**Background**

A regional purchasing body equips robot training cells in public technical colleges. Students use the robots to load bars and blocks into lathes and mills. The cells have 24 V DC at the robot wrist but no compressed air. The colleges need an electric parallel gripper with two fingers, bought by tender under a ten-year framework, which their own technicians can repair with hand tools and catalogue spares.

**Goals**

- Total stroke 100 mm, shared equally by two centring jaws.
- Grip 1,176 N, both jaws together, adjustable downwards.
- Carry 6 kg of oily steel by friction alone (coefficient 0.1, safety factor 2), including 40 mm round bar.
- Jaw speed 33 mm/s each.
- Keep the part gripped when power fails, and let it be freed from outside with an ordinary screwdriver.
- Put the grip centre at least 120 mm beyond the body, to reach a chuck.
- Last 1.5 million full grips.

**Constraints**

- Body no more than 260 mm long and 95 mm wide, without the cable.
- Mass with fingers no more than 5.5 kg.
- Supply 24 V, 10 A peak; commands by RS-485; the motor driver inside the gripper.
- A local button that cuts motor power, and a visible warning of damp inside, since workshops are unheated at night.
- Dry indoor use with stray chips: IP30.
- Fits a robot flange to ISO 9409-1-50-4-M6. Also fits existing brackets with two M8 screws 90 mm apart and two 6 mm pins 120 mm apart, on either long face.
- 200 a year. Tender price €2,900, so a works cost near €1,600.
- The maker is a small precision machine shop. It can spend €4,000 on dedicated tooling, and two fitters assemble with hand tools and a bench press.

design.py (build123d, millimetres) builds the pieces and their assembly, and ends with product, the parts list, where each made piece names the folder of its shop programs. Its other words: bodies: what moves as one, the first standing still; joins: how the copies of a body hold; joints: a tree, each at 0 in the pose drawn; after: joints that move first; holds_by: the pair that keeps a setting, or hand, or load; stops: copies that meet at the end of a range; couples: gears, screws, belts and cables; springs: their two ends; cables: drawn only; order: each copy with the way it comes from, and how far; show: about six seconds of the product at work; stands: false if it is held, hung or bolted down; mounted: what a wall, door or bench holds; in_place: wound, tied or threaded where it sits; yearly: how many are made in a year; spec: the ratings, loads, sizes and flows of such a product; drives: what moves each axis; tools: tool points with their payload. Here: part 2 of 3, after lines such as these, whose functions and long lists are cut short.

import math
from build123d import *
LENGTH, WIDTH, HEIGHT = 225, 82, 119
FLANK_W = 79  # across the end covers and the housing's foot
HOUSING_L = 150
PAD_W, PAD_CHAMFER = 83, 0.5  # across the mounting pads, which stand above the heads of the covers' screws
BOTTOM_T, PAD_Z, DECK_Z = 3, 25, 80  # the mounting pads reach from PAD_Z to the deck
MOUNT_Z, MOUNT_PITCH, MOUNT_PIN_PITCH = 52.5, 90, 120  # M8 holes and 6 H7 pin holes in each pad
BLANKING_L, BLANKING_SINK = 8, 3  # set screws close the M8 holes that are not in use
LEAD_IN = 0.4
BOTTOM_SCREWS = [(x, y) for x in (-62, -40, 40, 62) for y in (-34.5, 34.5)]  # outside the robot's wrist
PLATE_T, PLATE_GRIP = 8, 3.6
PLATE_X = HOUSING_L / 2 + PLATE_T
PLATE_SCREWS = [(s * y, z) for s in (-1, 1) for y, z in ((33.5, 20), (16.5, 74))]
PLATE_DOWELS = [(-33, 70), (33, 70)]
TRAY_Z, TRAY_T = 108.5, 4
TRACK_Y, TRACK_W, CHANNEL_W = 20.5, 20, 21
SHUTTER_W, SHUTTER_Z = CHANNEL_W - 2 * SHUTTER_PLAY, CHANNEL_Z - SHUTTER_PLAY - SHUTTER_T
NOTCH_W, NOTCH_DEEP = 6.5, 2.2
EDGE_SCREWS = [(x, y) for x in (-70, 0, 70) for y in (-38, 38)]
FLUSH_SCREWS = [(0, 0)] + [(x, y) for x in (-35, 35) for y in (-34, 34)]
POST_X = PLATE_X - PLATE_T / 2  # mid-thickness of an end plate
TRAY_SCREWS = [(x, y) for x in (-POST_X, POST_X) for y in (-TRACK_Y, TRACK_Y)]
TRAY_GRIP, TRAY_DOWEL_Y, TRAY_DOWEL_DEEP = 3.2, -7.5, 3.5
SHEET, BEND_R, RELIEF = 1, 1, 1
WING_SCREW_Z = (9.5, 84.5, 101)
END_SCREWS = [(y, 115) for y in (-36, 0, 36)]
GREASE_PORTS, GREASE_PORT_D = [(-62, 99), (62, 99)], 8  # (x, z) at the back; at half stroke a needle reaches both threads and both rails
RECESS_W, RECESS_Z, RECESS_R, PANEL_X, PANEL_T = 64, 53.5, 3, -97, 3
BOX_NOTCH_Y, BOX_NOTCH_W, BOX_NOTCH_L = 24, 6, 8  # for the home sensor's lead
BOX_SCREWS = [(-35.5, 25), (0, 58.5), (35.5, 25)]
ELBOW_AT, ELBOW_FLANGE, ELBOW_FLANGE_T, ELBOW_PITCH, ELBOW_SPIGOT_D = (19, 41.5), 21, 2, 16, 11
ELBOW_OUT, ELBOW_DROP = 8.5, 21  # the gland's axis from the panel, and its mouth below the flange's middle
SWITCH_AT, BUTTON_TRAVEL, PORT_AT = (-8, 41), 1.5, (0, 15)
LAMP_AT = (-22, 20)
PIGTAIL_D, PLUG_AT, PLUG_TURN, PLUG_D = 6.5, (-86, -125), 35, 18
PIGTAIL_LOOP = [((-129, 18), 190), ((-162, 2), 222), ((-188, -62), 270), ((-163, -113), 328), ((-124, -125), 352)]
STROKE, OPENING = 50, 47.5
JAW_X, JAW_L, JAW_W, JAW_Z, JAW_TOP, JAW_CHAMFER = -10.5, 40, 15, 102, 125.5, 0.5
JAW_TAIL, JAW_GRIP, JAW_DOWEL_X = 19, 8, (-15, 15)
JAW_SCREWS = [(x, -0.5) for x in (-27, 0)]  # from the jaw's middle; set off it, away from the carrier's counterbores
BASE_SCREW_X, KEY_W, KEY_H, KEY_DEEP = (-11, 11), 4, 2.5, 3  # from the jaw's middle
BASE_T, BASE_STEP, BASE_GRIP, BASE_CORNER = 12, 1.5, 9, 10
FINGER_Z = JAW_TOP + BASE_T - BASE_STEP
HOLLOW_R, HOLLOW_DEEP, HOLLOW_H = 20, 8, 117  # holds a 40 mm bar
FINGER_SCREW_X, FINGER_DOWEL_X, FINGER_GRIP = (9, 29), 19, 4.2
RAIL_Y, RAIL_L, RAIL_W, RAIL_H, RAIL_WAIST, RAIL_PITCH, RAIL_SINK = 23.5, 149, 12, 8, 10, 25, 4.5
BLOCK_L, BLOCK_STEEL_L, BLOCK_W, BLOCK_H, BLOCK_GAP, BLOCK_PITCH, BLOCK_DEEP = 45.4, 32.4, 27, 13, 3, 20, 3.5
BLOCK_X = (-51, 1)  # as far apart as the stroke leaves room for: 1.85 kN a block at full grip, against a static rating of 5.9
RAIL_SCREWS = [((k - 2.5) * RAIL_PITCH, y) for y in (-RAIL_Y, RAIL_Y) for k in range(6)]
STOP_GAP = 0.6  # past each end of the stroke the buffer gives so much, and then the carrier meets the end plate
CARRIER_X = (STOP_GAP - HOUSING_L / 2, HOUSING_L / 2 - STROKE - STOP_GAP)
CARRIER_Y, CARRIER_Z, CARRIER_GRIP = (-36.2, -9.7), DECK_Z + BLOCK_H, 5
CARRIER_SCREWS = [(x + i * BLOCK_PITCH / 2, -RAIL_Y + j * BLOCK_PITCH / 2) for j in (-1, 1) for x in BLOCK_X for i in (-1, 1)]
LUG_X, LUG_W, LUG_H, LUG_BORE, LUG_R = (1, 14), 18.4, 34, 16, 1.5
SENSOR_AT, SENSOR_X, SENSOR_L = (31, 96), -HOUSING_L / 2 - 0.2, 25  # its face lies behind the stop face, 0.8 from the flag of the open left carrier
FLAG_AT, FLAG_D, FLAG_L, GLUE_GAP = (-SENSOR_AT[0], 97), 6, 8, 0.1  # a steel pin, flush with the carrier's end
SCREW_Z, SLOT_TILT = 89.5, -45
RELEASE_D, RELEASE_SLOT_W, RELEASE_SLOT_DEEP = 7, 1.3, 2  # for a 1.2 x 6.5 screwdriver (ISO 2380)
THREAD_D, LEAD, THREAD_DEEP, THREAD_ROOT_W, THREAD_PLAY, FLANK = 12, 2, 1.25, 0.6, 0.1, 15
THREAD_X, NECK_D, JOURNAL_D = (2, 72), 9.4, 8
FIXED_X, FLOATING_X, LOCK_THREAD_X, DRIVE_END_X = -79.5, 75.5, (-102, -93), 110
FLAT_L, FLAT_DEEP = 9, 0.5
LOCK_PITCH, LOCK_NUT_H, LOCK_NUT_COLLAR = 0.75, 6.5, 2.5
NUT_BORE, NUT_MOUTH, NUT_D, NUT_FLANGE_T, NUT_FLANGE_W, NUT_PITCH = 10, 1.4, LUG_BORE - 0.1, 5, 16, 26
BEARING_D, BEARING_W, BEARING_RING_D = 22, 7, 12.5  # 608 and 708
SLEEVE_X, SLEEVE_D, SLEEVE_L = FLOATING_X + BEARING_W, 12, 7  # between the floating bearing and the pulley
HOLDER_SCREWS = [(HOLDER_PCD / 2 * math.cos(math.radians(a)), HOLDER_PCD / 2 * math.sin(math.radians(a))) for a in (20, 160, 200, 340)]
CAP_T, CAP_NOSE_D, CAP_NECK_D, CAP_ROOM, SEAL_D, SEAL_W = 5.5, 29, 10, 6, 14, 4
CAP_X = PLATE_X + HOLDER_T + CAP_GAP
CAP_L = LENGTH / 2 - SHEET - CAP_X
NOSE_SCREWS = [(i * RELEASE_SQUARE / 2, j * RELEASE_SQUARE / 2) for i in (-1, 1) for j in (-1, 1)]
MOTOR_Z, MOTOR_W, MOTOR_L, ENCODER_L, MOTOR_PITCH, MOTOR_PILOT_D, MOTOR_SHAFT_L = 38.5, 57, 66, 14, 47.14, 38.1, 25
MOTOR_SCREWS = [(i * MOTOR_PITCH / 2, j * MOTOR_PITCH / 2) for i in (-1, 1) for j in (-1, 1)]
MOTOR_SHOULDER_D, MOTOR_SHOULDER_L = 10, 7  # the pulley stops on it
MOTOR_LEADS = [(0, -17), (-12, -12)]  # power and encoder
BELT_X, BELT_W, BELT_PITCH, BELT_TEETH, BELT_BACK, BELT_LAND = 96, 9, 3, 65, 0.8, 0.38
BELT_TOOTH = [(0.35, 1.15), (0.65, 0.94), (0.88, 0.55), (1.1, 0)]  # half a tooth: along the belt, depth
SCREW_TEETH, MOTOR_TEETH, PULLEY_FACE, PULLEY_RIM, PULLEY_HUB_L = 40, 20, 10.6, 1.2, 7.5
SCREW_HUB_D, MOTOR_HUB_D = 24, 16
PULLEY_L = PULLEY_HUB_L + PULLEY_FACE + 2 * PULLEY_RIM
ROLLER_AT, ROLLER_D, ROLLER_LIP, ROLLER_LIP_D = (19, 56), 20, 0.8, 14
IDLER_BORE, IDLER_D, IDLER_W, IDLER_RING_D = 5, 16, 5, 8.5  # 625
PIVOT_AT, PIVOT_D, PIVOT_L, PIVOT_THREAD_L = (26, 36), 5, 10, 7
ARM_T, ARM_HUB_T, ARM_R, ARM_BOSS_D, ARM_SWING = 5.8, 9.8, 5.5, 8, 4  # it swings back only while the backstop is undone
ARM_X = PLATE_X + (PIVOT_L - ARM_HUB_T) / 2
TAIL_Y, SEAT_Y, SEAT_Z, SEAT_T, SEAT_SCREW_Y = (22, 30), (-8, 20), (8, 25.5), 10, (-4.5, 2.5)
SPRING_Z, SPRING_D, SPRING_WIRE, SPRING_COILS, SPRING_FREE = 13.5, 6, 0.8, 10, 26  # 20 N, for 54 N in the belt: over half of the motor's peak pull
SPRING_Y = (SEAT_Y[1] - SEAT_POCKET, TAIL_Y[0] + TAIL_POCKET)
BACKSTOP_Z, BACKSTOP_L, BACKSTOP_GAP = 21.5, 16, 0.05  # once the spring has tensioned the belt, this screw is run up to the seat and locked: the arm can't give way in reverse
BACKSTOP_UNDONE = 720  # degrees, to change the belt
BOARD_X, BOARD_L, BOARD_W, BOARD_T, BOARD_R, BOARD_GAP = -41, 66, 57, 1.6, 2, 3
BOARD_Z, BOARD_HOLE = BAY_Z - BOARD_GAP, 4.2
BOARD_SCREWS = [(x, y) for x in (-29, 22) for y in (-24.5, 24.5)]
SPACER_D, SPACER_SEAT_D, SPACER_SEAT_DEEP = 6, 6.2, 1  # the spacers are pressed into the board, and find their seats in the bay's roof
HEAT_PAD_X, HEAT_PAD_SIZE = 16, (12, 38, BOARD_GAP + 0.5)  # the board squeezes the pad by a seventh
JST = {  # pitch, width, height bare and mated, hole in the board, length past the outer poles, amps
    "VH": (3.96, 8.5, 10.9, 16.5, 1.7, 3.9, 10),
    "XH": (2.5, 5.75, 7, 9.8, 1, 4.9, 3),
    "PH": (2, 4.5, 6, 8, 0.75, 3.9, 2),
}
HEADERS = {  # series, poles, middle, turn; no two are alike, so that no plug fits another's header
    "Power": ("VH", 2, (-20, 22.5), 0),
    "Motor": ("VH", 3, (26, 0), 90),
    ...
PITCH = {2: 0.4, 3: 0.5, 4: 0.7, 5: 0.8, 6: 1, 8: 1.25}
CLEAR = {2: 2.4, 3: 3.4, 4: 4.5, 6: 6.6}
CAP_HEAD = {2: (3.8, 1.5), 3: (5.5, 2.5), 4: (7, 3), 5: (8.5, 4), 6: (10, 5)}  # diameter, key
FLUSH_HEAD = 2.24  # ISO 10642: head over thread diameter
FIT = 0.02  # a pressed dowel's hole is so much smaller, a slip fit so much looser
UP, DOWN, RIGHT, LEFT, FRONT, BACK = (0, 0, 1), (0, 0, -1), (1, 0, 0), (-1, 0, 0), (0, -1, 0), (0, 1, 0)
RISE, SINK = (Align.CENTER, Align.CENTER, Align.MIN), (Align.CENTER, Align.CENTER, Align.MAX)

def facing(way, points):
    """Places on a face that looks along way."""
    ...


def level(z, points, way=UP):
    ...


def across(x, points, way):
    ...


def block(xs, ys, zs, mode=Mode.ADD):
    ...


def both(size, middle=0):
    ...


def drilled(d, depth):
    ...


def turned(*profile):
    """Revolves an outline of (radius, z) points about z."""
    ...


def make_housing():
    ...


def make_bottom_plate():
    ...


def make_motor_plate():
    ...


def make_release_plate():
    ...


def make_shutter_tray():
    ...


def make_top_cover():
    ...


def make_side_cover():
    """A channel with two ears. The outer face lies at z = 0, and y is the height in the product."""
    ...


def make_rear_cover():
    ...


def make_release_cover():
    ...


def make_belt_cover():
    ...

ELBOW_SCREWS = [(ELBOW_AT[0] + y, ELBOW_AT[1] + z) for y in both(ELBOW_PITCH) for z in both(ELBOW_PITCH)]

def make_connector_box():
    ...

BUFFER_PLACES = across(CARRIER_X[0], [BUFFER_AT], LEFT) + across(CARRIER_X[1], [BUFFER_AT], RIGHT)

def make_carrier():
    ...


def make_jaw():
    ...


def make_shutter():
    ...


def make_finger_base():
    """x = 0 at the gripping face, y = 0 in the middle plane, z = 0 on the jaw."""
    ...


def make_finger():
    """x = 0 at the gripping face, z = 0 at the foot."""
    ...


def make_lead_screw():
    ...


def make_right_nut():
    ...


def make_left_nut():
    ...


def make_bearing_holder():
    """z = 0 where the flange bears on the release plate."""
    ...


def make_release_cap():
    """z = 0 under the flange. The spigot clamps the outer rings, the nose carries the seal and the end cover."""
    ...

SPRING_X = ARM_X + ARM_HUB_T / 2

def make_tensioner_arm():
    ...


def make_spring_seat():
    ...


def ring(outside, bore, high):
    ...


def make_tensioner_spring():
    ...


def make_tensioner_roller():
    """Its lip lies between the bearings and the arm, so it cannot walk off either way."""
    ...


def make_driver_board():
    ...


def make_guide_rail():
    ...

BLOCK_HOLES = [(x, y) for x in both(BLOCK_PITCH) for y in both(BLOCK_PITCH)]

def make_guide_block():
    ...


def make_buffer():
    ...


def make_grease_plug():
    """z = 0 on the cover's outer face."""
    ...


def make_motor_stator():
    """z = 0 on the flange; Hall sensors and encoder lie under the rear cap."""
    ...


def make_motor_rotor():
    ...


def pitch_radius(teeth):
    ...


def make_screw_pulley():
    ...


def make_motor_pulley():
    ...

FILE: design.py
def belt_wraps():
    """Anticlockwise from the screw pulley, for each wheel: its middle, its pitch radius (negative where the belt's back
    runs on it), the belt's heading onto it, the angle of wrap, and the straight run that follows."""
    wheels = [(Vector(0, SCREW_Z), pitch_radius(SCREW_TEETH)), (Vector(0, MOTOR_Z), pitch_radius(MOTOR_TEETH)), (Vector(ROLLER_AT), -ROLLER_D / 2 - BELT_BACK)]
    runs = []
    for (a, ra), (b, rb) in zip(wheels, wheels[1:] + wheels[:1]):
        lean = math.asin((rb - ra) / (b - a).length)
        runs.append((math.atan2((b - a).Y, (b - a).X) - lean, (b - a).length * math.cos(lean)))
    return [(c, r, runs[k - 1][0], (math.copysign(1, r) * (runs[k][0] - runs[k - 1][0])) % math.tau, runs[k][1]) for k, (c, r) in enumerate(wheels)]


def belt_point(s, out):
    """The point s along the pitch line, and so far toward the belt's back."""
    for middle, r, heading, wrap, run in belt_wraps():
        arc = min(s, abs(r) * wrap)
        heading += arc / r
        if s <= abs(r) * wrap + run + 1e-9:
            return middle + Vector(math.sin(heading), -math.cos(heading)) * (r + out) + Vector(math.cos(heading), math.sin(heading)) * (s - arc)
        s -= abs(r) * wrap + run


def belt_phase():
    """The belt's length, where its first tooth lies in the screw pulley, and the turn that this gives the motor pulley."""
    (_, big, on_big, wrap, run), (_, small, on_small, _, _), _ = wraps = belt_wraps()
    length = sum(abs(r) * w + straight for _, r, _, w, straight in wraps)
    first = big * (math.radians(SLOT_TILT + 90) - on_big) % BELT_PITCH
    return length, first, math.degrees(on_small + (first - big * wrap - run) % (length / BELT_TEETH) / small) % (360 / MOTOR_TEETH) + 180


BELT_L, BELT_FIRST, MOTOR_TILT = belt_phase()


def make_belt():
    tooth = [(-u, d) for u, d in BELT_TOOTH[::-1]] + BELT_TOOTH
    with BuildPart() as belt:
        with BuildSketch():
            with BuildLine():
                s = 0
                for _, r, _, wrap, run in belt_wraps():
                    arc = abs(r) * wrap
                    ThreePointArc(*[belt_point(s + arc * f, BELT_BACK) for f in (0, 0.5, 1)])
                    Line(belt_point(s + arc, BELT_BACK), belt_point(s + arc + run, BELT_BACK))
                    s += arc + run
            make_face()
            Polygon(*[belt_point((BELT_FIRST + k * BELT_L / BELT_TEETH + u) % BELT_L, -BELT_LAND - d) for k in range(BELT_TEETH) for u, d in tooth], align=None, mode=Mode.SUBTRACT)
        extrude(amount=BELT_W / 2, both=True)
    return belt.part


# ======== Bought: bearings and fasteners ========
def outer_ring(outside, inner_ring, wide):
    """With its balls and seals, which stand back from the faces."""
    bore, land, rim, edge = inner_ring / 2 + 0.03, 0.42 * outside, outside / 2, 0.3
    with BuildPart() as race:
        turned((bore, edge), (land, edge), (land, 0), (rim - edge, 0), (rim, edge), (rim, wide - edge), (rim - edge, wide), (land, wide), (land, wide - edge), (bore, wide - edge))
    return race.part


def hex_socket(key, depth, z):
    with BuildSketch(Plane.XY.offset(z)) as socket:
        RegularPolygon(key / 2, 6, major_radius=False)
    extrude(socket.sketch, amount=-depth, mode=Mode.SUBTRACT)


def shank(d, length):
    return [(0, -length), (0.39 * d, -length), (d / 2, 0.11 * d - length)]


def cap_screw(d, length):
    head, key = CAP_HEAD[d]
    with BuildPart() as screw:
        turned(*shank(d, length), (d / 2, 0), (head / 2, 0), (head / 2, 0.9 * d), (head / 2 - 0.09 * d, d), (0, d))
        hex_socket(key, 0.55 * d, d)
    return screw.part


def make_base_screw():
    """DIN 7984, M6 x 20."""
    with BuildPart() as screw:
        turned(*shank(6, 20), (3, 0), (5, 0), (5, 3.5), (4.5, 4), (0, 4))
        hex_socket(4, 3, 4)
    return screw.part


def button_screw(length):
    """ISO 7380, M3."""
    with BuildPart() as screw:
        with BuildSketch(Plane.XZ):
            with BuildLine():
                Polyline((1.3, 1.65), (0, 1.65), *shank(3, length), (1.5, 0), (2.85, 0), (2.85, 0.25))
                RadiusArc((2.85, 0.25), (1.3, 1.65), -4)
            make_face()
        revolve(axis=Axis.Z)
        hex_socket(2, 1.1, 1.65)
    return screw.part


def flush_screw(d, length):
    with BuildPart() as screw:
        turned(*shank(d, length), (d / 2, (1 - FLUSH_HEAD) * d / 2), (FLUSH_HEAD * d / 2, 0), (0, 0))
        hex_socket(d / 2 + 0.5, 0.44 * d, 0)
    return screw.part


def set_screw(d, length):
    with BuildPart() as screw:
        turned(*shank(d, length), (d / 2, 0), (0, 0))
        hex_socket(d / 2, 0.39 * length, 0)
    return screw.part


def dowel(d, length):
    with BuildPart() as pin:
        Cylinder(d / 2, length, align=RISE)
        chamfer(pin.edges().filter_by(GeomType.CIRCLE), d / 10)
    return pin.part


def make_pivot_screw():
    with BuildPart() as screw:
        turned(*shank(4, PIVOT_THREAD_L), (2, -2), (1.5, -2), (1.5, 0), (PIVOT_D / 2 - FIT, 0), (PIVOT_D / 2 - FIT, PIVOT_L), (4.5, PIVOT_L), (4.5, PIVOT_L + 4), (0, PIVOT_L + 4))
        hex_socket(2.5, 2, PIVOT_L + 4)
    return screw.part


def hex_nut(d, flats, high):
    with BuildPart() as nut:
        with BuildSketch():
            RegularPolygon(flats / 2, 6, major_radius=False)
            Circle(d / 2, mode=Mode.SUBTRACT)
        extrude(amount=high)
    return nut.part


def make_lock_nut():
    with BuildPart() as nut:
        add(ring(BEARING_RING_D - 0.5, JOURNAL_D, LOCK_NUT_COLLAR))  # the collar bears on the inner ring only
        with Locations((0, 0, LOCK_NUT_COLLAR)):
            add(hex_nut(JOURNAL_D, 13, LOCK_NUT_H - LOCK_NUT_COLLAR))
    return nut.part


def make_board_spacer():
    """z = 0 on the board; the knurled shank points into it."""
    bore, knurl, rim, high = 1.6, BOARD_HOLE / 2 + FIT, SPACER_D / 2, BOARD_GAP + SPACER_SEAT_DEEP
    with BuildPart() as spacer:
        turned((bore, 0.1 - BOARD_T), (knurl, 0.1 - BOARD_T), (knurl, 0), (rim, 0), (rim, high - LEAD_IN), (rim - LEAD_IN, high), (bore, high))
    return spacer.part


def make_shaft_seal():
    lip, rim = RELEASE_D / 2, SEAL_D / 2
    with BuildPart() as seal:
        turned((rim, 0), (rim, SEAL_W), (lip + 0.6, SEAL_W), (lip, 1.5), (lip, 0.8), (lip + 1, 0.8), (lip + 1.4, SEAL_W - 1.2), (rim - 1.2, SEAL_W - 1.2), (rim - 1.2, 0))
    return seal.part


# ======== Bought: electrics; on panel parts z = 0 is the panel's front ========
def make_cable_elbow():
    """The gland points toward -y."""
    with BuildPart() as elbow:
        with BuildSketch():
            RectangleRounded(ELBOW_FLANGE, ELBOW_FLANGE, 2.5)
            with GridLocations(ELBOW_PITCH, ELBOW_PITCH, 2, 2):
                Circle(CLEAR[2] / 2, mode=Mode.SUBTRACT)
        extrude(amount=ELBOW_FLANGE_T)
        with BuildSketch() as section:
            Rectangle(14, 14)
            chamfer(section.vertices(), 2.5)
        extrude(amount=ELBOW_OUT + 6.5)
        chamfer(elbow.edges().group_by(Axis.Z)[-1], 1)
        Cylinder(ELBOW_SPIGOT_D / 2, PANEL_T + 2, align=SINK)
        with Locations(*facing(FRONT, [(0, 0, ELBOW_OUT)])):
            Cylinder(5.2, ELBOW_DROP - 2, align=RISE)
            Cylinder(4.6, ELBOW_DROP, align=RISE)
        with Locations(*facing(FRONT, [(0, -9, ELBOW_OUT)])):
            Cylinder(6, 1.5, align=RISE)
        with BuildSketch(Plane((0, -12, ELBOW_OUT), x_dir=RIGHT, z_dir=FRONT)):  # gland nut
            RegularPolygon(6, 6, major_radius=False)
        extrude(amount=6)
    return elbow.part


def make_stop_switch():
    with BuildPart() as switch:
        turned((0, -18), (5, -18), (5, -12), (6, -12), (6, 0), (7, 0), (7, 0.7), (6.2, 1.5), (4.55, 1.5), (4.55, -1 - BUTTON_TRAVEL), (0, -1 - BUTTON_TRAVEL))
        with Locations((-2.5, 0, -18), (2.5, 0, -18)):
            Box(0.5, 2.2, 5, align=SINK)
    return switch.part


def make_stop_button():
    with BuildPart() as button:
        with Locations((0, 0, -1)):
            Cylinder(4.5, 4, align=RISE)
        fillet(button.edges().sort_by(Axis.Z)[-1], 0.8)
    return button.part


def make_humidity_lamp():
    with BuildPart() as lamp:
        turned((0, -18), (4, -18), (4, 0), (5, 0), (5, 1), (4.5, 1.5), (2.5, 1.5), (2, 2.5), (0, 2.5))
        with Locations((-2, 0, -18), (2, 0, -18)):
            Box(0.5, 2, 3, align=SINK)
    return lamp.part


def make_service_port():
    with BuildPart() as port:
        turned((0, -12), (5, -12), (5, 0), (6.5, 0), (6.5, 2.6), (6.1, 3), (4, 3), (4, -4), (2.7, -4), (2.7, 2.5), (0, 2.5))
        with Locations((0, 0, 2.5)), PolarLocations(1.75, 4, 45):
            drilled(1, 6)
        with Locations((0, 0, -12)), PolarLocations(1.75, 4, 45):
            Cylinder(0.7, 3, align=SINK)
    return port.part


def make_port_cap():
    """Rubber cap with a pull tab toward -x."""
    with BuildPart() as cap:
        with BuildSketch():
            Circle(7.5)
            with Locations((-5, 0)):
                SlotOverall(24, 10)
        extrude(amount=4)
        with BuildSketch():
            RegularPolygon(6.5, 6)
        extrude(amount=7)
        Cylinder(6.3, 3, align=RISE, mode=Mode.SUBTRACT)
    return cap.part


def make_home_sensor():
    with BuildPart() as sensor:
        Cylinder(2.5, SENSOR_L, align=RISE)
    return sensor.part


def make_plug_gland():
    """z = 0 where the cable enters."""
    with BuildPart() as gland:
        with BuildSketch():
            RegularPolygon(PLUG_D / 2, 6)
        extrude(amount=7)
        with BuildSketch(Plane.XZ) as corners:  # the hexagon's corners are turned off at both faces
            Rectangle(PLUG_D / 2 + 0.1, 7, align=Align.MIN)
            chamfer(corners.vertices().group_by(Axis.X)[-1], 1.6)
        revolve(corners.sketch, Axis.Z, mode=Mode.INTERSECT)
        with Locations((0, 0, 7)):
            Cylinder(PLUG_D / 2 - 1.5, 3, align=RISE)
        with Locations(*level(0, [(0, 0)], DOWN)):
            Cone(PIGTAIL_D / 2 + 1, 5.5, 1.5, align=SINK, mode=Mode.SUBTRACT)
    return gland.part


def make_plug():
    r = PLUG_D / 2
    with BuildPart() as plug:
        turned((0, 10), (r - 1.5, 10), (r - 0.5, 11), (r - 0.5, 13), (r - 1, 13.5), (r - 1, 31), (r - 2, 31), (r - 2, 32), (r, 32), (r, 38), (r - 0.7, 38), (r - 0.7, 39.5), (r, 39.5), (r, 45.5), (r - 0.5, 46), (r - 1.5, 46), (r - 1.5, 39), (0, 39))
        with Locations((0, 0, 32)), PolarLocations(r, 30):  # knurl of the coupling ring
            Box(0.7, 0.7, 15, rotation=(0, 0, 45), align=RISE, mode=Mode.SUBTRACT)
        with Locations((0, 0, 39)), PolarLocations(4.5, 8):
            Cylinder(0.6, 6, align=RISE)
    return plug.part


def header(series, poles):
    """A shrouded board socket; the slot in its wall keys the plug."""
    pitch, wide, high, _, hole, ends, _ = JST[series]
    with BuildPart() as shroud:
        Box((poles - 1) * pitch + ends, wide, high, align=RISE)
        block(both((poles - 1) * pitch + ends - 1), both(wide - 1), (2, high), Mode.SUBTRACT)
        block(both(1.2), (0, wide), (2, high), Mode.SUBTRACT)
        with GridLocations(pitch, 1, poles, 1):
            Box(0.6 * hole, 0.6 * hole, BOARD_T + 1.5, align=SINK)
    return shroud.part


def header_plug(series, poles):
    pitch, wide, _, mated, _, ends, _ = JST[series]
    with BuildPart() as plug:
        block(both((poles - 1) * pitch + ends - 1), both(wide - 1), (2, mated))
        block(both(1.1), (0, wide / 2), (2, mated))
    return plug.part


def make_heat_pad():
    with BuildPart() as pad:
        Box(*HEAT_PAD_SIZE, align=RISE)
    return pad.part


# ======== Places ========
HALF_TURN = Rot(0, 0, 180)
ENDS = [Location(), HALF_TURN]  # the right end or jaw, then the left
JAWS = [end * Pos(OPENING, 0, 0) for end in ENDS]
BOARD = Location((BOARD_X, 0, BOARD_Z), (180, 0, 0))


def axial(x, y, z, spin=0):
    """z along the body, x across it, y up."""
    return Plane.YZ.location * Location((y, z, x), (0, 0, spin))


def leftward(x, y, z):
    return HALF_TURN * axial(-x, -y, z)


def on_board(name):
    _, _, (x, y), turn = HEADERS[name]
    return BOARD * Location((x, -y, BOARD_T), (0, 0, turn))


def each(frames, places):
    return [frame * place for frame in frames for place in places]


def set_screw_places(pulley, length):
    """One screw bears on the shaft's flat, the other on its round."""
    return each([pulley], facing(RIGHT, [(JOURNAL_D / 2 - FLAT_DEEP + length, 0, PULLEY_HUB_L / 2)]) + facing(BACK, [(0, JOURNAL_D / 2 + length, PULLEY_HUB_L / 2)]))


MOTOR = axial(HOUSING_L / 2, 0, MOTOR_Z)
MOTOR_PULLEY = axial(HOUSING_L / 2 + MOTOR_SHOULDER_L, 0, MOTOR_Z, MOTOR_TILT)
SCREW_PULLEY = axial(SLEEVE_X + SLEEVE_L + PULLEY_L, 0, SCREW_Z, SLOT_TILT) * Rot(180, 0, 0)
SIDE = Plane((0, SHEET - FLANK_W / 2, 0), x_dir=LEFT, z_dir=BACK).location
HOLDER, CAP = leftward(-PLATE_X, 0, SCREW_Z), leftward(-CAP_X, 0, SCREW_Z)
FIXED_PAIR = [leftward(FIXED_X - k * BEARING_W, 0, SCREW_Z) for k in range(2)]
IDLER_PAIR = [axial(BELT_X - k * IDLER_W, *ROLLER_AT) for k in (1, 0)]
PLUG = Location((*PLUG_AT, PLUG_D / 2), (0, 0, PLUG_TURN)) * axial(0, 0, 0)

if __name__ == "__main__":
    m3x8, m4x12, m6x16, button = cap_screw(3, 8), cap_screw(4, 12), cap_screw(6, 16), button_screw(6)
    pin, inner, outer = dowel(4, 10), ring(BEARING_RING_D, JOURNAL_D, BEARING_W), outer_ring(BEARING_D, BEARING_RING_D, BEARING_W)
    rail, slider, carrier, jaw, shutter = make_guide_rail(), make_guide_block(), make_carrier(), make_jaw(), make_shutter()
    base, base_screw, finger, buffer, grease_plug = make_finger_base(), make_base_screw(), make_finger(), make_buffer(), make_grease_plug()
    m2x5, m3x10, m3x16, m3x25, m4x10, edge_button = cap_screw(2, 5), cap_screw(3, 10), cap_screw(3, 16), cap_screw(3, 25), cap_screw(4, 10), button_screw(8)
    flush_m3, flush_m4, short_set, long_set, small_pin = flush_screw(3, 10), flush_screw(4, 10), set_screw(4, 4), set_screw(4, 8), dowel(3, 10)
    idler_inner, idler_outer, spacer, board_screw = ring(IDLER_RING_D, IDLER_BORE, IDLER_W), outer_ring(IDLER_D, IDLER_RING_D, IDLER_W), make_board_spacer(), cap_screw(3, 12)
    blanking = set_screw(8, BLANKING_L)
    socket = {name: header(*h[:2]) for name, h in HEADERS.items()}
    lead = {name: header_plug(*h[:2]) for name, h in HEADERS.items()}
    assembly = Compound(children=[
        Location() * make_housing(),  # Housing-1
        *[p * blanking for p in each(ENDS, facing(FRONT, [(x, BLANKING_SINK - PAD_W / 2, MOUNT_Z) for x in both(MOUNT_PITCH)]))],  # Blanking screw
        Location() * make_bottom_plate(),  # Bottom plate-1
        *[p * flush_m4 for p in level(0, BOTTOM_SCREWS, DOWN)],  # Bottom screw
        Pos(HOUSING_L / 2, 0, 0) * make_motor_plate(),  # Motor plate-1
        HALF_TURN * Pos(HOUSING_L / 2, 0, 0) * make_release_plate(),  # Release plate-1
        *[p * pin for p in each(ENDS, across(HOUSING_L / 2 - 6, PLATE_DOWELS, RIGHT))],  # Plate dowel
        *[p * m4x12 for p in each(ENDS, across(HOUSING_L / 2 + PLATE_GRIP, PLATE_SCREWS, RIGHT))],  # Plate screw
        Location() * make_shutter_tray(),  # Shutter tray-1
        *[p * small_pin for p in each(ENDS, [Pos(POST_X, TRAY_DOWEL_Y, TRAY_Z - TRAY_DOWEL_DEEP)])],  # Tray dowel
        *[p * m4x10 for p in level(TRAY_Z + TRAY_GRIP, TRAY_SCREWS)],  # Tray screw
        Location() * make_top_cover(),  # Top cover-1
        *[p * edge_button for p in level(HEIGHT - NOTCH_DEEP, EDGE_SCREWS)],  # Edge screw
        *[p * flush_m3 for p in level(HEIGHT, FLUSH_SCREWS)],  # Flush screw
        SIDE * make_side_cover(),  # Side cover-1
        HALF_TURN * SIDE * make_rear_cover(),  # Rear cover-1
        *[p * grease_plug for p in each([HALF_TURN * SIDE], level(0, GREASE_PORTS))],  # Grease plug
        Pos(-LENGTH / 2, 0, 0) * make_release_cover(),  # Release cover-1
        HALF_TURN * Pos(-LENGTH / 2, 0, 0) * make_belt_cover(),  # Belt cover-1
        *[p * edge_button for p in each(ENDS, facing(FRONT, [(x, -FLANK_W / 2, z) for z in WING_SCREW_Z[1:] for x in both(2 * POST_X)]))],  # Side screw
        *[p * button for p in each(ENDS, facing(FRONT, [(x, -FLANK_W / 2, WING_SCREW_Z[0]) for x in both(2 * POST_X)]))],  # Wing screw
        *[p * button for p in each(ENDS, across(LENGTH / 2, END_SCREWS, RIGHT))],  # End screw
        *[p * button for p in each([CAP], level(CAP_L + SHEET, NOSE_SCREWS))],  # Nose screw
        *[p * button for p in across(-LENGTH / 2, BOX_SCREWS, LEFT)],  # Box screw
        *[p * rail for p in each(ENDS, [Pos(0, -RAIL_Y, DECK_Z)])],  # Guide rail
        *[p * m3x10 for p in level(DECK_Z + RAIL_H - RAIL_SINK, RAIL_SCREWS)],  # Rail screw
        *[p * slider for p in each(JAWS, [Pos(x, -RAIL_Y, DECK_Z) for x in BLOCK_X])],  # Guide block
        *[p * carrier for p in JAWS],  # Carrier
        *[p * m3x8 for p in each(JAWS, level(CARRIER_Z + CARRIER_GRIP, CARRIER_SCREWS))],  # Carrier screw
        *[p * Pos(0, 0, STOP_GAP) * buffer for p in each(JAWS, BUFFER_PLACES)],  # Buffer
        JAWS[1] * axial(CARRIER_X[1] - FLAG_L, *FLAG_AT) * dowel(FLAG_D, FLAG_L),  # Home flag-1
        *[p * pin for p in each(JAWS, [Pos(JAW_X + x, -TRACK_Y, JAW_Z - 5.5) for x in JAW_DOWEL_X])],  # Jaw dowel
        *[p * jaw for p in each(JAWS, [Pos(JAW_X, -TRACK_Y, JAW_Z)])],  # Jaw
        *[p * m6x16 for p in each(JAWS, level(JAW_Z + JAW_GRIP, [(JAW_X + x, y - TRACK_Y) for x, y in JAW_SCREWS]))],  # Jaw screw
        *[p * shutter for p in each(JAWS, [Pos(JAW_X, -TRACK_Y, SHUTTER_Z)])],  # Shutter
        *[p * base for p in each(JAWS, [Pos(0, 0, JAW_TOP)])],  # Finger base
        *[p * base_screw for p in each(JAWS, level(JAW_TOP + BASE_GRIP, [(JAW_X + x, -TRACK_Y) for x in BASE_SCREW_X]))],  # Base screw
        *[p * pin for p in each(JAWS, [Pos(FINGER_DOWEL_X, 0, FINGER_Z - 5.5)])],  # Finger dowel
        *[p * finger for p in each(JAWS, [Pos(0, 0, FINGER_Z)])],  # Finger
        *[p * m6x16 for p in each(JAWS, level(FINGER_Z - FINGER_GRIP, [(x, 0) for x in FINGER_SCREW_X], DOWN))],  # Finger screw
        axial(0, 0, SCREW_Z, SLOT_TILT) * make_lead_screw(),  # Lead screw-1
        JAWS[0] * axial(LUG_X[1], 0, SCREW_Z) * make_right_nut(),  # Right nut-1
        JAWS[1] * axial(LUG_X[1], 0, SCREW_Z) * make_left_nut(),  # Left nut-1
        *[p * m4x12 for p in each(JAWS, across(LUG_X[1] + NUT_FLANGE_T, [(0, z) for z in both(NUT_PITCH, SCREW_Z)], RIGHT))],  # Nut screw
        HOLDER * make_bearing_holder(),  # Bearing holder-1
        *[p * inner for p in FIXED_PAIR],  # Thrust bearing inner ring
        *[p * outer for p in FIXED_PAIR],  # Thrust bearing outer ring
        leftward(FIXED_X - 2 * BEARING_W, 0, SCREW_Z) * make_lock_nut(),  # Lock nut-1
        CAP * make_release_cap(),  # Release cap-1
        CAP * Pos(0, 0, CAP_L - SEAL_W) * make_shaft_seal(),  # Shaft seal-1
        *[p * m3x25 for p in each([CAP], level(CAP_T, HOLDER_SCREWS))],  # Cap screw
        axial(FLOATING_X, 0, SCREW_Z) * inner,  # Floating bearing inner ring-1
        axial(FLOATING_X, 0, SCREW_Z) * outer,  # Floating bearing outer ring-1
        axial(SLEEVE_X, 0, SCREW_Z) * ring(SLEEVE_D, JOURNAL_D + 0.1, SLEEVE_L),  # Pulley sleeve-1
        MOTOR * make_motor_stator(),  # Motor stator-1
        MOTOR * Rot(0, 0, MOTOR_TILT) * make_motor_rotor(),  # Motor rotor-1
        *[p * m4x10 for p in each([MOTOR], level(PLATE_GRIP, MOTOR_SCREWS))],  # Motor screw
        MOTOR_PULLEY * make_motor_pulley(),  # Motor pulley-1
        *[p * short_set for p in set_screw_places(MOTOR_PULLEY, 4)],  # Short set screw
        SCREW_PULLEY * make_screw_pulley(),  # Screw pulley-1
        *[p * long_set for p in set_screw_places(SCREW_PULLEY, 8)],  # Long set screw
        axial(BELT_X, 0, 0) * make_belt(),  # Belt-1
        axial(ARM_X, 0, 0) * make_tensioner_arm(),  # Tensioner arm-1
        axial(PLATE_X, *PIVOT_AT) * make_pivot_screw(),  # Pivot screw-1
        facing(BACK, [(SPRING_X, SEAT_Y[1] + BACKSTOP_GAP + BACKSTOP_L, BACKSTOP_Z)])[0] * set_screw(4, BACKSTOP_L),  # Backstop screw-1
        facing(BACK, [(SPRING_X, TAIL_Y[1], BACKSTOP_Z)])[0] * hex_nut(4, 7, 2.2),  # Backstop nut-1
        *[p * idler_inner for p in IDLER_PAIR],  # Roller bearing inner ring
        *[p * idler_outer for p in IDLER_PAIR],  # Roller bearing outer ring
        leftward(BELT_X + IDLER_W, *ROLLER_AT) * make_tensioner_roller(),  # Tensioner roller-1
        axial(BELT_X + IDLER_W, *ROLLER_AT) * cap_screw(5, 16),  # Roller screw-1
        axial(PLATE_X, 0, 0) * make_spring_seat(),  # Spring seat-1
        *[p * m3x16 for p in across(PLATE_X + SEAT_T, [(y, SPRING_Z) for y in SEAT_SCREW_Y], RIGHT)],  # Seat screw
        facing(BACK, [(SPRING_X, SPRING_Y[0], SPRING_Z)])[0] * make_tensioner_spring(),  # Tensioner spring-1
        leftward(SENSOR_X, *SENSOR_AT) * make_home_sensor(),  # Home sensor-1
        leftward(-PLATE_X, *SENSOR_AT) * hex_nut(5, 7, 2.5),  # Sensor nut-1
        BOARD * make_driver_board(),  # Driver board-1
        Pos(BOARD_X + HEAT_PAD_X, 0, BOARD_Z) * make_heat_pad(),  # Heat pad-1
        *[Pos(BOARD_X + x, y, BOARD_Z) * spacer for x, y in BOARD_SCREWS],  # Board spacer
        *[p * board_screw for p in each([BOARD], level(BOARD_T, BOARD_SCREWS))],  # Board screw
        on_board("Power") * socket["Power"],  # Power header-1
        on_board("Power") * lead["Power"],  # Power plug-1
        on_board("Motor") * socket["Motor"],  # Motor header-1
        on_board("Motor") * lead["Motor"],  # Motor plug-1
        on_board("Encoder") * socket["Encoder"],  # Encoder header-1
        on_board("Encoder") * lead["Encoder"],  # Encoder plug-1
        on_board("Signal") * socket["Signal"],  # Signal header-1
        on_board("Signal") * lead["Signal"],  # Signal plug-1
        on_board("Service") * socket["Service"],  # Service header-1
        on_board("Service") * lead["Service"],  # Service plug-1
        on_board("Stop") * socket["Stop"],  # Stop header-1
        on_board("Stop") * lead["Stop"],  # Stop plug-1
        on_board("Lamp") * socket["Lamp"],  # Lamp header-1
        on_board("Lamp") * lead["Lamp"],  # Lamp plug-1
        on_board("Home") * socket["Home"],  # Home header-1
        on_board("Home") * lead["Home"],  # Home plug-1
        Location() * make_connector_box(),  # Connector box-1
        leftward(PANEL_X, *ELBOW_AT) * make_cable_elbow(),  # Cable elbow-1
        *[p * m2x5 for p in across(PANEL_X - ELBOW_FLANGE_T, ELBOW_SCREWS, LEFT)],  # Elbow screw
        leftward(PANEL_X, *SWITCH_AT) * make_stop_switch(),  # Stop switch-1
        leftward(PANEL_X, *SWITCH_AT) * make_stop_button(),  # Stop button-1
        axial(PANEL_X + PANEL_T, *SWITCH_AT) * hex_nut(12, 14, 3),  # Switch nut-1
        leftward(PANEL_X, *LAMP_AT) * make_humidity_lamp(),  # Humidity lamp-1
        axial(PANEL_X + PANEL_T, *LAMP_AT) * hex_nut(8, 10, 2),  # Lamp nut-1
        leftward(PANEL_X, *PORT_AT) * make_service_port(),  # Service port-1
        axial(PANEL_X + PANEL_T, *PORT_AT) * hex_nut(10, 12, 2.5),  # Port nut-1
        leftward(PANEL_X, *PORT_AT) * make_port_cap(),  # Port cap-1
        PLUG * make_plug(),  # Plug-1
        PLUG * make_plug_gland(),  # Plug gland-1
    ])


# ======== Product ========
def named(name, first, last=None):
    """Copies first to last, or 1 to first."""
    return [f"{name}-{k}" for k in (range(first, last + 1) if last else range(1, first + 1))]


def made(name, material, finish):
    return {name: {"folder": name.lower().replace(" ", "_"), "material": material, "finish": finish}}


def bought(what, material, finish, grams, *threads, **more):
    return {"bought": what, "material": material, "finish": finish, "grams": grams, **({"threads": list(threads)} if threads else {}), **more}


def thread(male, d, pitch, start, end):
    return {"male": male, "d": d, "pitch": pitch, "from": list(start), "to": list(end)}


def axial_thread(male, d, pitch, z0, z1, at=(0, 0)):
    return thread(male, d, pitch, (*at, z0), (*at, z1))


def hub_threads(hub):
    return [thread(False, 4, PITCH[4], (x * JOURNAL_D / 2, y * JOURNAL_D / 2, PULLEY_HUB_L / 2), (x * hub / 2, y * hub / 2, PULLEY_HUB_L / 2)) for x, y in ((1, 0), (0, 1))]


def put(copies, way, travel, **more):
    return {"put": [copies] if isinstance(copies, str) else copies, "from": list(way), "travel": travel, **more}


def jaw_copies(k):
    """All that moves with the right (1) or left (2) jaw."""
    counts = {"Carrier": 1, "Guide block": 2, "Carrier screw": 8, "Buffer": 2, "Jaw dowel": 2, "Jaw": 1, "Jaw screw": 2, "Shutter": 1, "Finger base": 1,
              "Base screw": 2, "Finger dowel": 1, "Finger": 1, "Finger screw": 2, "Nut screw": 2}
    return [c for name, n in counts.items() for c in named(name, (k - 1) * n + 1, k * n)] + (["Right nut-1"], ["Left nut-1", "Home flag-1"])[k - 1]

def finger_steps(k):
    return [{"group": f"finger {k}", "steps": [{"put": [f"Finger base-{k}"]}, put(f"Finger dowel-{k}", UP, 10), put(f"Finger-{k}", UP, 10), put(named("Finger screw", 2 * k - 1, 2 * k), DOWN, 25)]},
            put(f"@finger {k}", UP, 10), put(named("Base screw", 2 * k - 1, 2 * k), UP, 25)]


def plug_mouth(name, pole=0):
    """Where a lead enters its plug, so many poles from the middle."""
    pitch, _, _, mated, *_ = JST[HEADERS[name][0]]
    return (on_board(name) * Pos(pole * pitch, 0, mated)).position, UP


def heading(angle):
    return math.cos(math.radians(angle)), math.sin(math.radians(angle)), 0


def radial(angle):
    return 0, *heading(angle)[:2]


def cable(d, colour, *points):
    return {"d": d, "finish": f"{colour} rubber", "through": [["frame", list(at), list(way)] for at, way in points]}


AL, HARD_AL, SHEET_AL, STAINLESS = "aluminium 6061-T6", "aluminium 7075-T6", "aluminium 5052-H32", "stainless steel 304"
GREY, DARK, SLATE, BLACK, BLUE = [f"{colour} anodised aluminium" for colour in ("#6a6866", "#5c5d61", "#41424a", "#2b2c31", "#147ac4")]
SATIN = "#a3a29b satin stainless steel"
MOTOR_NAME = "brushless servo motor 57 mm, 24 V 85 W, 2000 rpm, 0.4 N m 4.4 A rated, 0.9 N m 10 A peak, with Hall sensors and 1000-line encoder"
RAIL_NAME = "profile rail and carriage miniature 12, long, 149 long, two carriages, 3.72 kN"
THRUST_NAME = "angular contact ball bearing 708, 8 x 22 x 7, universally matched"
SWITCH_NAME = "panel push button 12 mm, latching, normally closed, 36 V 2 A, red"
LAMP_NAME = "panel indicator lamp 8 mm, LED, 5 V DC 15 mA, red"
PORT_NAME = "M8 service socket with its panel nut, 4 poles, 30 V, 3 A"
SENSOR_NAME = "inductive proximity sensor M5 x 0.5, 24 V 10 mA, NPN, flush, 1.5 mm range on steel"
PLUG_NAME = "circular cable plug M16, 8 pins, screw locking, 60 V, 10 A on the power pair"
GRIP_N = 1176  # both jaws together
SHUT, OPEN = -OPENING, STROKE - OPENING
GRIP_Z = FINGER_Z + HOLLOW_H
PANEL_BACK = PANEL_X + PANEL_T
MOTOR_BACK = HOUSING_L / 2 - MOTOR_L - ENCODER_L

product = {
    "name": "Electric parallel two-jaw gripper, 100 mm stroke",
    "yearly": 200,
    "pieces": {
        **made("Housing", AL, GREY), **made("Bottom plate", AL, GREY), **made("Motor plate", AL, GREY), **made("Release plate", AL, GREY),
        **made("Shutter tray", AL, DARK), **made("Top cover", AL, DARK), **made("Side cover", SHEET_AL, SLATE), **made("Rear cover", SHEET_AL, SLATE),
        **made("Release cover", STAINLESS, SATIN), **made("Belt cover", STAINLESS, SATIN), **made("Connector box", AL, BLACK),
        **made("Carrier", HARD_AL, BLACK), **made("Jaw", "steel C45", "blackened steel"), **made("Shutter", STAINLESS, "stainless steel"),
        **made("Finger base", HARD_AL, BLUE), **made("Finger", AL, BLUE),
        **made("Lead screw", "stainless steel 303", "stainless steel"), **made("Right nut", "phosphor bronze", "bronze"), **made("Left nut", "phosphor bronze", "bronze"),
        **made("Bearing holder", AL, "aluminium"), **made("Release cap", AL, BLACK),
        **made("Tensioner arm", AL, "aluminium"), **made("Spring seat", AL, "aluminium"), **made("Tensioner roller", AL, "aluminium"),
        **made("Tensioner spring", STAINLESS, "stainless steel"), **made("Driver board", "FR4", "green plastic"),
        **{name: {"bought": what, "finish": "blackened steel"} for what, names in {
            "ISO10642 M4x10": ["Bottom screw"], "ISO10642 M3x10": ["Flush screw"], "ISO7380 M3x8": ["Edge screw", "Side screw"],
            "ISO7380 M3x6": ["Wing screw", "End screw", "Nose screw", "Box screw"], "ISO4762 M3x8": ["Carrier screw"], "ISO4762 M3x10": ["Rail screw"], "ISO4762 M3x12": ["Board screw"],
            "ISO4762 M3x16": ["Seat screw"], "ISO4762 M3x25": ["Cap screw"], "ISO4762 M4x10": ["Tray screw", "Motor screw"], "ISO4762 M4x12": ["Plate screw", "Nut screw"],
            "ISO4762 M5x16": ["Roller screw"], "ISO4762 M6x16": ["Jaw screw", "Finger screw"], "ISO4026 M4x4": ["Short set screw"], "ISO4026 M4x8": ["Long set screw"],
            "ISO4026 M4x16": ["Backstop screw"], "ISO4035 M4": ["Backstop nut"], "ISO4026 M8x8": ["Blanking screw"],
        }.items() for name in names},
        "Elbow screw": {"bought": "ISO4762 M2x5", "finish": "stainless steel"},
        "Base screw": bought("low-head socket cap screw DIN 7984 M6 x 20, 10.9", "alloy steel 10.9", "zinc steel", 6, axial_thread(True, 6, PITCH[6], 0, -20)),
        **{name: {"bought": "ISO2338 4x10"} for name in ("Plate dowel", "Jaw dowel", "Finger dowel")},
        "Tray dowel": {"bought": "ISO2338 3x10"},
        "Home flag": {"bought": "ISO2338 6x8"},
        "Guide rail": bought(RAIL_NAME, "bearing steel", "ground steel", 97),
        "Guide block": bought(RAIL_NAME, "bearing steel", "ground steel", 54, *[axial_thread(False, 3, PITCH[3], BLOCK_H, BLOCK_H - BLOCK_DEEP, at) for at in BLOCK_HOLES]),
        "Buffer": bought("polyurethane bumper plug 6 x 8, 90 Shore A", "rubber", "#d9a21b rubber", 0.3),
        "Grease plug": bought("blind grommet for an 8 mm hole in 1 mm sheet, NBR", "rubber NBR", "black rubber", 0.2),
        "Thrust bearing inner ring": bought(THRUST_NAME, "bearing steel", "ground steel", 4),
        "Thrust bearing outer ring": bought(THRUST_NAME, "bearing steel", "ground steel", 8),
        **{f"Floating bearing {r} ring": {"bought": "BEARING 608"} for r in ("inner", "outer")},
        **{f"Roller bearing {r} ring": {"bought": "BEARING 625"} for r in ("inner", "outer")},
        "Lock nut": bought("bearing lock nut M8 x 0.75, self-locking, 13 across flats", "steel", "blackened steel", 4, axial_thread(False, JOURNAL_D, LOCK_PITCH, 0, LOCK_NUT_H)),
        "Pulley sleeve": bought("steel bearing spacer 8 x 12 x 7", "steel", "ground steel", 3.4),
        "Shaft seal": bought("rotary shaft seal 7 x 14 x 4, type A, nbr", "rubber NBR", "black rubber", 0.8),
        "Motor stator": bought(MOTOR_NAME, "laminated steel", "black paint", 720, *[axial_thread(False, 4, PITCH[4], 0, -8, at) for at in MOTOR_SCREWS]),
        "Motor rotor": bought(MOTOR_NAME, "steel", "ground steel", 210),
        "Motor pulley": bought("timing pulley HTD 3M, 20 teeth, 9 mm belt, bore 8, two flanges", "aluminium 6061", "aluminium", 10, *hub_threads(MOTOR_HUB_D)),
        "Screw pulley": bought("timing pulley HTD 3M, 40 teeth, 9 mm belt, bore 8, no flanges", "aluminium 6061", "aluminium", 42, *hub_threads(SCREW_HUB_D)),
        "Belt": bought("timing belt round-tooth 3 mm, 9 wide, endless, 195 long, 65 teeth", "rubber", "black rubber", 3.8, flexible=True),
        "Pivot screw": bought("shoulder screw 5 x 10, M4 x 7, 12.9", "alloy steel 12.9", "blackened steel", 3.9, axial_thread(True, 4, PITCH[4], -2, -PIVOT_THREAD_L)),
        "Home sensor": bought(SENSOR_NAME, "stainless steel 303", "stainless steel", 3, axial_thread(True, 5, 0.5, 0, SENSOR_L)),
        "Sensor nut": bought(SENSOR_NAME, "stainless steel 303", "stainless steel", 0.4, axial_thread(False, 5, 0.5, 0, 2.5)),
        "Heat pad": bought("soft thermal gap pad 12 x 38 x 3.5, 3 W/m K, self-adhesive", "silicone", "#8fa3b8 rubber", 3),
        "Board spacer": bought("broaching board spacer 6 x 4, bore 3.2, knurled shank for a 4.2 hole", "steel", "tin", 0.7),
        **{f"{name} {part}": bought(f"JST {series} {JST[series][0]} mm, {JST[series][-1]} A, {poles}-pole {what}", "PA6", "white plastic", round(poles * JST[series][0] / 15, 1))
           for name, (series, poles, _, _) in HEADERS.items() for part, what in (("header", "shrouded board header"), ("plug", "crimp plug"))},
        "Cable elbow": bought("flanged elbow cable gland, 21 mm flange, for 5 to 7 mm cable", "PA6", "#35373d plastic", 9),
        "Stop switch": bought(SWITCH_NAME, STAINLESS, "stainless steel", 5, axial_thread(True, 12, 0.75, 0, -12)),
        "Stop button": bought(SWITCH_NAME, "PC", "red plastic", 0.4),
        "Switch nut": bought(SWITCH_NAME, "nickel brass", "nickel", 1.1, axial_thread(False, 12, 0.75, 0, 3)),
        "Humidity lamp": bought(LAMP_NAME, "brass, nickel-plated", "nickel", 4.2, axial_thread(True, 8, 0.75, 0, -16)),
        "Lamp nut": bought(LAMP_NAME, "brass, nickel-plated", "nickel", 0.6, axial_thread(False, 8, 0.75, 0, 2)),
        "Service port": bought(PORT_NAME, "brass, nickel-plated", "nickel", 6.3, axial_thread(True, 10, 0.75, 0, -12)),
        "Port nut": bought(PORT_NAME, "brass, nickel-plated", "nickel", 1, axial_thread(False, 10, 0.75, 0, 2.5)),
        "Port cap": bought("rubber dust cap with pull tab for an M8 socket", "rubber", "black rubber", 1.5),
        "Plug": bought(PLUG_NAME, "brass, nickel-plated", "nickel", 38),
        "Plug gland": bought(PLUG_NAME, "PA6", "#2b2d36 plastic", 4),
    },
    "bodies": {
        "frame": ["Housing-1"],
        "right jaw": jaw_copies(1),  # a shutter is not fastened: its jaw drags it by the window, with 0.4 of play
        "left jaw": jaw_copies(2),
        "screw": ["Lead screw-1", "Screw pulley-1", "Lock nut-1", "Pulley sleeve-1", "Floating bearing inner ring-1", *named("Thrust bearing inner ring", 2), *named("Long set screw", 2)],
        "rotor": ["Motor rotor-1", "Motor pulley-1", *named("Short set screw", 2)],
        "arm": ["Tensioner arm-1", "Roller screw-1", *named("Roller bearing inner ring", 2)],
        "backstop": ["Backstop screw-1", "Backstop nut-1"],
        "roller": ["Tensioner roller-1", *named("Roller bearing outer ring", 2)],
        "button": ["Stop button-1"],
    },
    "joins": [
        *[[pin, "Housing-1", "press"] for pin in named("Plate dowel", 4)],
        ["Tray dowel-1", "Motor plate-1", "press"], ["Tray dowel-2", "Release plate-1", "press"],
        *[[f"{name}-{k + 1}", f"Carrier-{k // 2 + 1}", "press"] for name in ("Jaw dowel", "Buffer") for k in range(4)],
        *[[f"Finger dowel-{k}", f"Finger base-{k}", "press"] for k in (1, 2)],
        *[[race, "Tensioner roller-1", "press"] for race in named("Roller bearing outer ring", 2)],
        ["Home flag-1", "Carrier-2", "glue"], *[[plug, "Rear cover-1", "snap"] for plug in named("Grease plug", 2)],
        *[[spacer, "Driver board-1", "press"] for spacer in named("Board spacer", 4)],
        ["Shaft seal-1", "Release cap-1", "press"], ["Port cap-1", "Service port-1", "press"], ["Heat pad-1", "Driver board-1", "glue"],
        *[[f"{name} header-1", "Driver board-1", "solder"] for name in HEADERS],
        *[[f"{name} plug-1", f"{name} header-1", "press"] for name in HEADERS],  # the plugs hold by small ramps and latches
    ],
    "joints": [
        {"name": "right jaw", "type": "slide", "on": "frame", "moves": "right jaw", "at": [OPENING, -RAIL_Y, CARRIER_Z], "axis": RIGHT, "range": [SHUT, OPEN]},
        {"name": "left jaw", "type": "slide", "on": "frame", "moves": "left jaw", "at": [-OPENING, RAIL_Y, CARRIER_Z], "axis": LEFT, "range": [SHUT, OPEN]},
        {"name": "screw", "type": "hinge", "on": "frame", "moves": "screw", "at": [FIXED_X, 0, SCREW_Z], "axis": RIGHT},
        {"name": "motor", "type": "hinge", "on": "frame", "moves": "rotor", "at": [HOUSING_L / 2, 0, MOTOR_Z], "axis": RIGHT},
        {"name": "tensioner", "type": "hinge", "on": "frame", "moves": "arm", "at": [ARM_X, *PIVOT_AT], "axis": RIGHT, "range": [-ARM_SWING, 0], "after": {"backstop": BACKSTOP_UNDONE}},
        {"name": "backstop", "type": "screw", "on": "arm", "moves": "backstop", "at": [SPRING_X, TAIL_Y[1], BACKSTOP_Z], "axis": BACK, "pitch": PITCH[4], "range": [0, BACKSTOP_UNDONE],
         "holds_by": ["Backstop nut-1", "Tensioner arm-1"]},
        {"name": "roller", "type": "hinge", "on": "arm", "moves": "roller", "at": [BELT_X, *ROLLER_AT], "axis": RIGHT},
        {"name": "stop button", "type": "slide", "on": "frame", "moves": "button", "at": [PANEL_X, *SWITCH_AT], "axis": RIGHT, "range": [0, BUTTON_TRAVEL]},
    ],
    "stops": [
        {"joint": "right jaw", "at": SHUT, "between": ["Buffer-1", "Release plate-1"]}, {"joint": "right jaw", "at": OPEN, "between": ["Buffer-2", "Motor plate-1"]},
        {"joint": "left jaw", "at": SHUT, "between": ["Buffer-3", "Motor plate-1"]}, {"joint": "left jaw", "at": OPEN, "between": ["Buffer-4", "Release plate-1"]},
        {"joint": "tensioner", "at": -ARM_SWING, "between": ["Tensioner arm-1", "Spring seat-1"]},
        {"joint": "backstop", "at": 0, "between": ["Backstop screw-1", "Spring seat-1"]},
        {"joint": "tensioner", "at": 0, "between": ["Tensioner roller-1", "Belt-1"]},  # no fixed stop: the arm follows a belt that stretches
    ],
    "couples": [
        {"follows": "screw", "drive": "right jaw", "ratio": -360 / LEAD, "between": ["Lead screw-1", "Right nut-1"]},
        {"follows": "left jaw", "drive": "screw", "ratio": -LEAD / 360, "between": ["Left nut-1", "Lead screw-1"], "left": True},
        {"follows": "motor", "drive": "screw", "between": ["Motor pulley-1", "Screw pulley-1"], "belt": "Belt-1"},
        {"follows": "roller", "drive": "screw", "between": ["Tensioner roller-1", "Screw pulley-1"], "belt": "Belt-1", "crossed": True},
    ],
    "springs": [{"copy": "Tensioner spring-1", "from": ["frame", [SPRING_X, SPRING_Y[0], SPRING_Z]], "to": ["arm", [SPRING_X, SPRING_Y[1], SPRING_Z]]}],
    # Both jaws together: 0.4 and 0.9 N m, times 2 by the belt, at 90 % for belt and guides, and 1.01 N mm a newton in the thread.
    "drives": [{"joint": "right jaw", "by": ["Motor stator-1", "Motor rotor-1"], "rated": 700, "peak": 1600, "speed": 33}],
    "tools": [{"on": "Finger-1", "at": [OPENING + HOLLOW_DEEP, 0, GRIP_Z], "payload_kg": 6}],
    # Rails: 24 V, 10 A peak, from the pigtail to the Power header, the slow 5 A fuse F1 and Q3, which blocks a reversed supply. Behind them, Q1 switches the
    # motor rail (24 V, 10 A peak, 940 uF), of which U12 makes 12 V, 0.1 A for the gate drivers. U5 makes 5 V, 0.3 A for the encoder and the lamp, and U7 makes
    # 3.3 V of it for the controller, the transceiver, the current amplifier and the humidity sensor.
    # Motor: three half bridges of N-channel MOSFETs (80 V, 4 milliohm, 43 nC), switched by the gate drivers U1 to U3, by the Motor lead; U11 reads their current at the shunt R5.
    # Hall sensors and encoder: controller U4, by the Encoder lead.
    # Stop switch: normally closed in the gate circuit of Q1, by the Stop lead; pressing it cuts the motor rail, and the thread holds the grip.
    # Home sensor: 24 V through the resettable 50 mA fuse F2, and an input of U4, by the Home lead. Humidity lamp: an output of U4, by the Lamp lead.
    # RS-485 (U6, behind the suppressor D2): by the Signal lead to the pigtail, with two isolated inputs and a 24 V, 0.2 A output (Q5), and by the Service lead to the port.
    "cables": [
        cable(PIGTAIL_D, "#3d3f48", ((PANEL_X - ELBOW_OUT, ELBOW_AT[0], ELBOW_AT[1] - ELBOW_DROP), (-0.35, 0, -1)),
              *[((*at, PIGTAIL_D / 2), heading(angle)) for at, angle in PIGTAIL_LOOP], ((*PLUG_AT, PLUG_D / 2), heading(PLUG_TURN))),
        cable(4, "black", ((MOTOR_BACK, MOTOR_LEADS[0][0], MOTOR_Z + MOTOR_LEADS[0][1]), LEFT), ((MOTOR_BACK - 12, 0, 33.5), UP), plug_mouth("Motor")),
        cable(3.5, "grey", ((MOTOR_BACK, MOTOR_LEADS[1][0], MOTOR_Z + MOTOR_LEADS[1][1]), LEFT), plug_mouth("Encoder")),
        *[cable(2, colour, ((PANEL_BACK + 2, ELBOW_AT[0] + 2 * side, ELBOW_AT[1] - 2.5), RIGHT), ((-73, ELBOW_AT[0] + 2 + 2 * side, 35 - 1.5 * side), RIGHT), plug_mouth("Power", side / 2))
          for colour, side in (("red", -1), ("blue", 1))],
        cable(3, "grey", ((PANEL_BACK + 2, ELBOW_AT[0], ELBOW_AT[1] + 2), RIGHT), plug_mouth("Signal")),
        cable(2.5, "violet", ((PANEL_X + 15, *PORT_AT), RIGHT), plug_mouth("Service")),
        *[cable(1, "red", ((PANEL_X + 23, SWITCH_AT[0] + 2.5 * side, SWITCH_AT[1]), RIGHT), plug_mouth("Stop", -side / 2)) for side in (-1, 1)],
        *[cable(1, colour, ((PANEL_X + 21, LAMP_AT[0] + 2 * side, LAMP_AT[1]), RIGHT), plug_mouth("Lamp", -side / 2)) for colour, side in (("yellow", -1), ("black", 1))],
        cable(2.5, "black", ((SENSOR_X - SENSOR_L, *SENSOR_AT), LEFT), ((-108.5, 30, 86), DOWN), ((-87, BOX_NOTCH_Y, 60), DOWN), ((-74, 22, 47), (1, -0.3, -0.3)), ((-60, 0, 40), FRONT), plug_mouth("Home")),
    ],
    # Screws of the drive, the guides and the jaws, and the blanking screws, go in with medium-strength threadlocker; thread, rails and pivot are greased.
    # The cap screws are tightened crosswise to 0.8 N m.
    "order": [
        {"put": ["Housing-1"]},
        put(named("Plate dowel", 2), RIGHT, 10), put(named("Plate dowel", 3, 4), LEFT, 10),
        put(named("Blanking screw", 2), FRONT, 15), put(named("Blanking screw", 3, 4), BACK, 15),
        {"group": "board", "steps": [{"put": ["Driver board-1"]}, put([f"{name} header-1" for name in HEADERS], DOWN, 10), put(named("Board spacer", 4), UP, 10), put("Heat pad-1", UP, 10)]},
        put("@board", DOWN, 70), put(named("Board screw", 4), DOWN, 70),
        put(named("Guide rail", 2), UP, 10), put(named("Rail screw", 12), UP, 15),
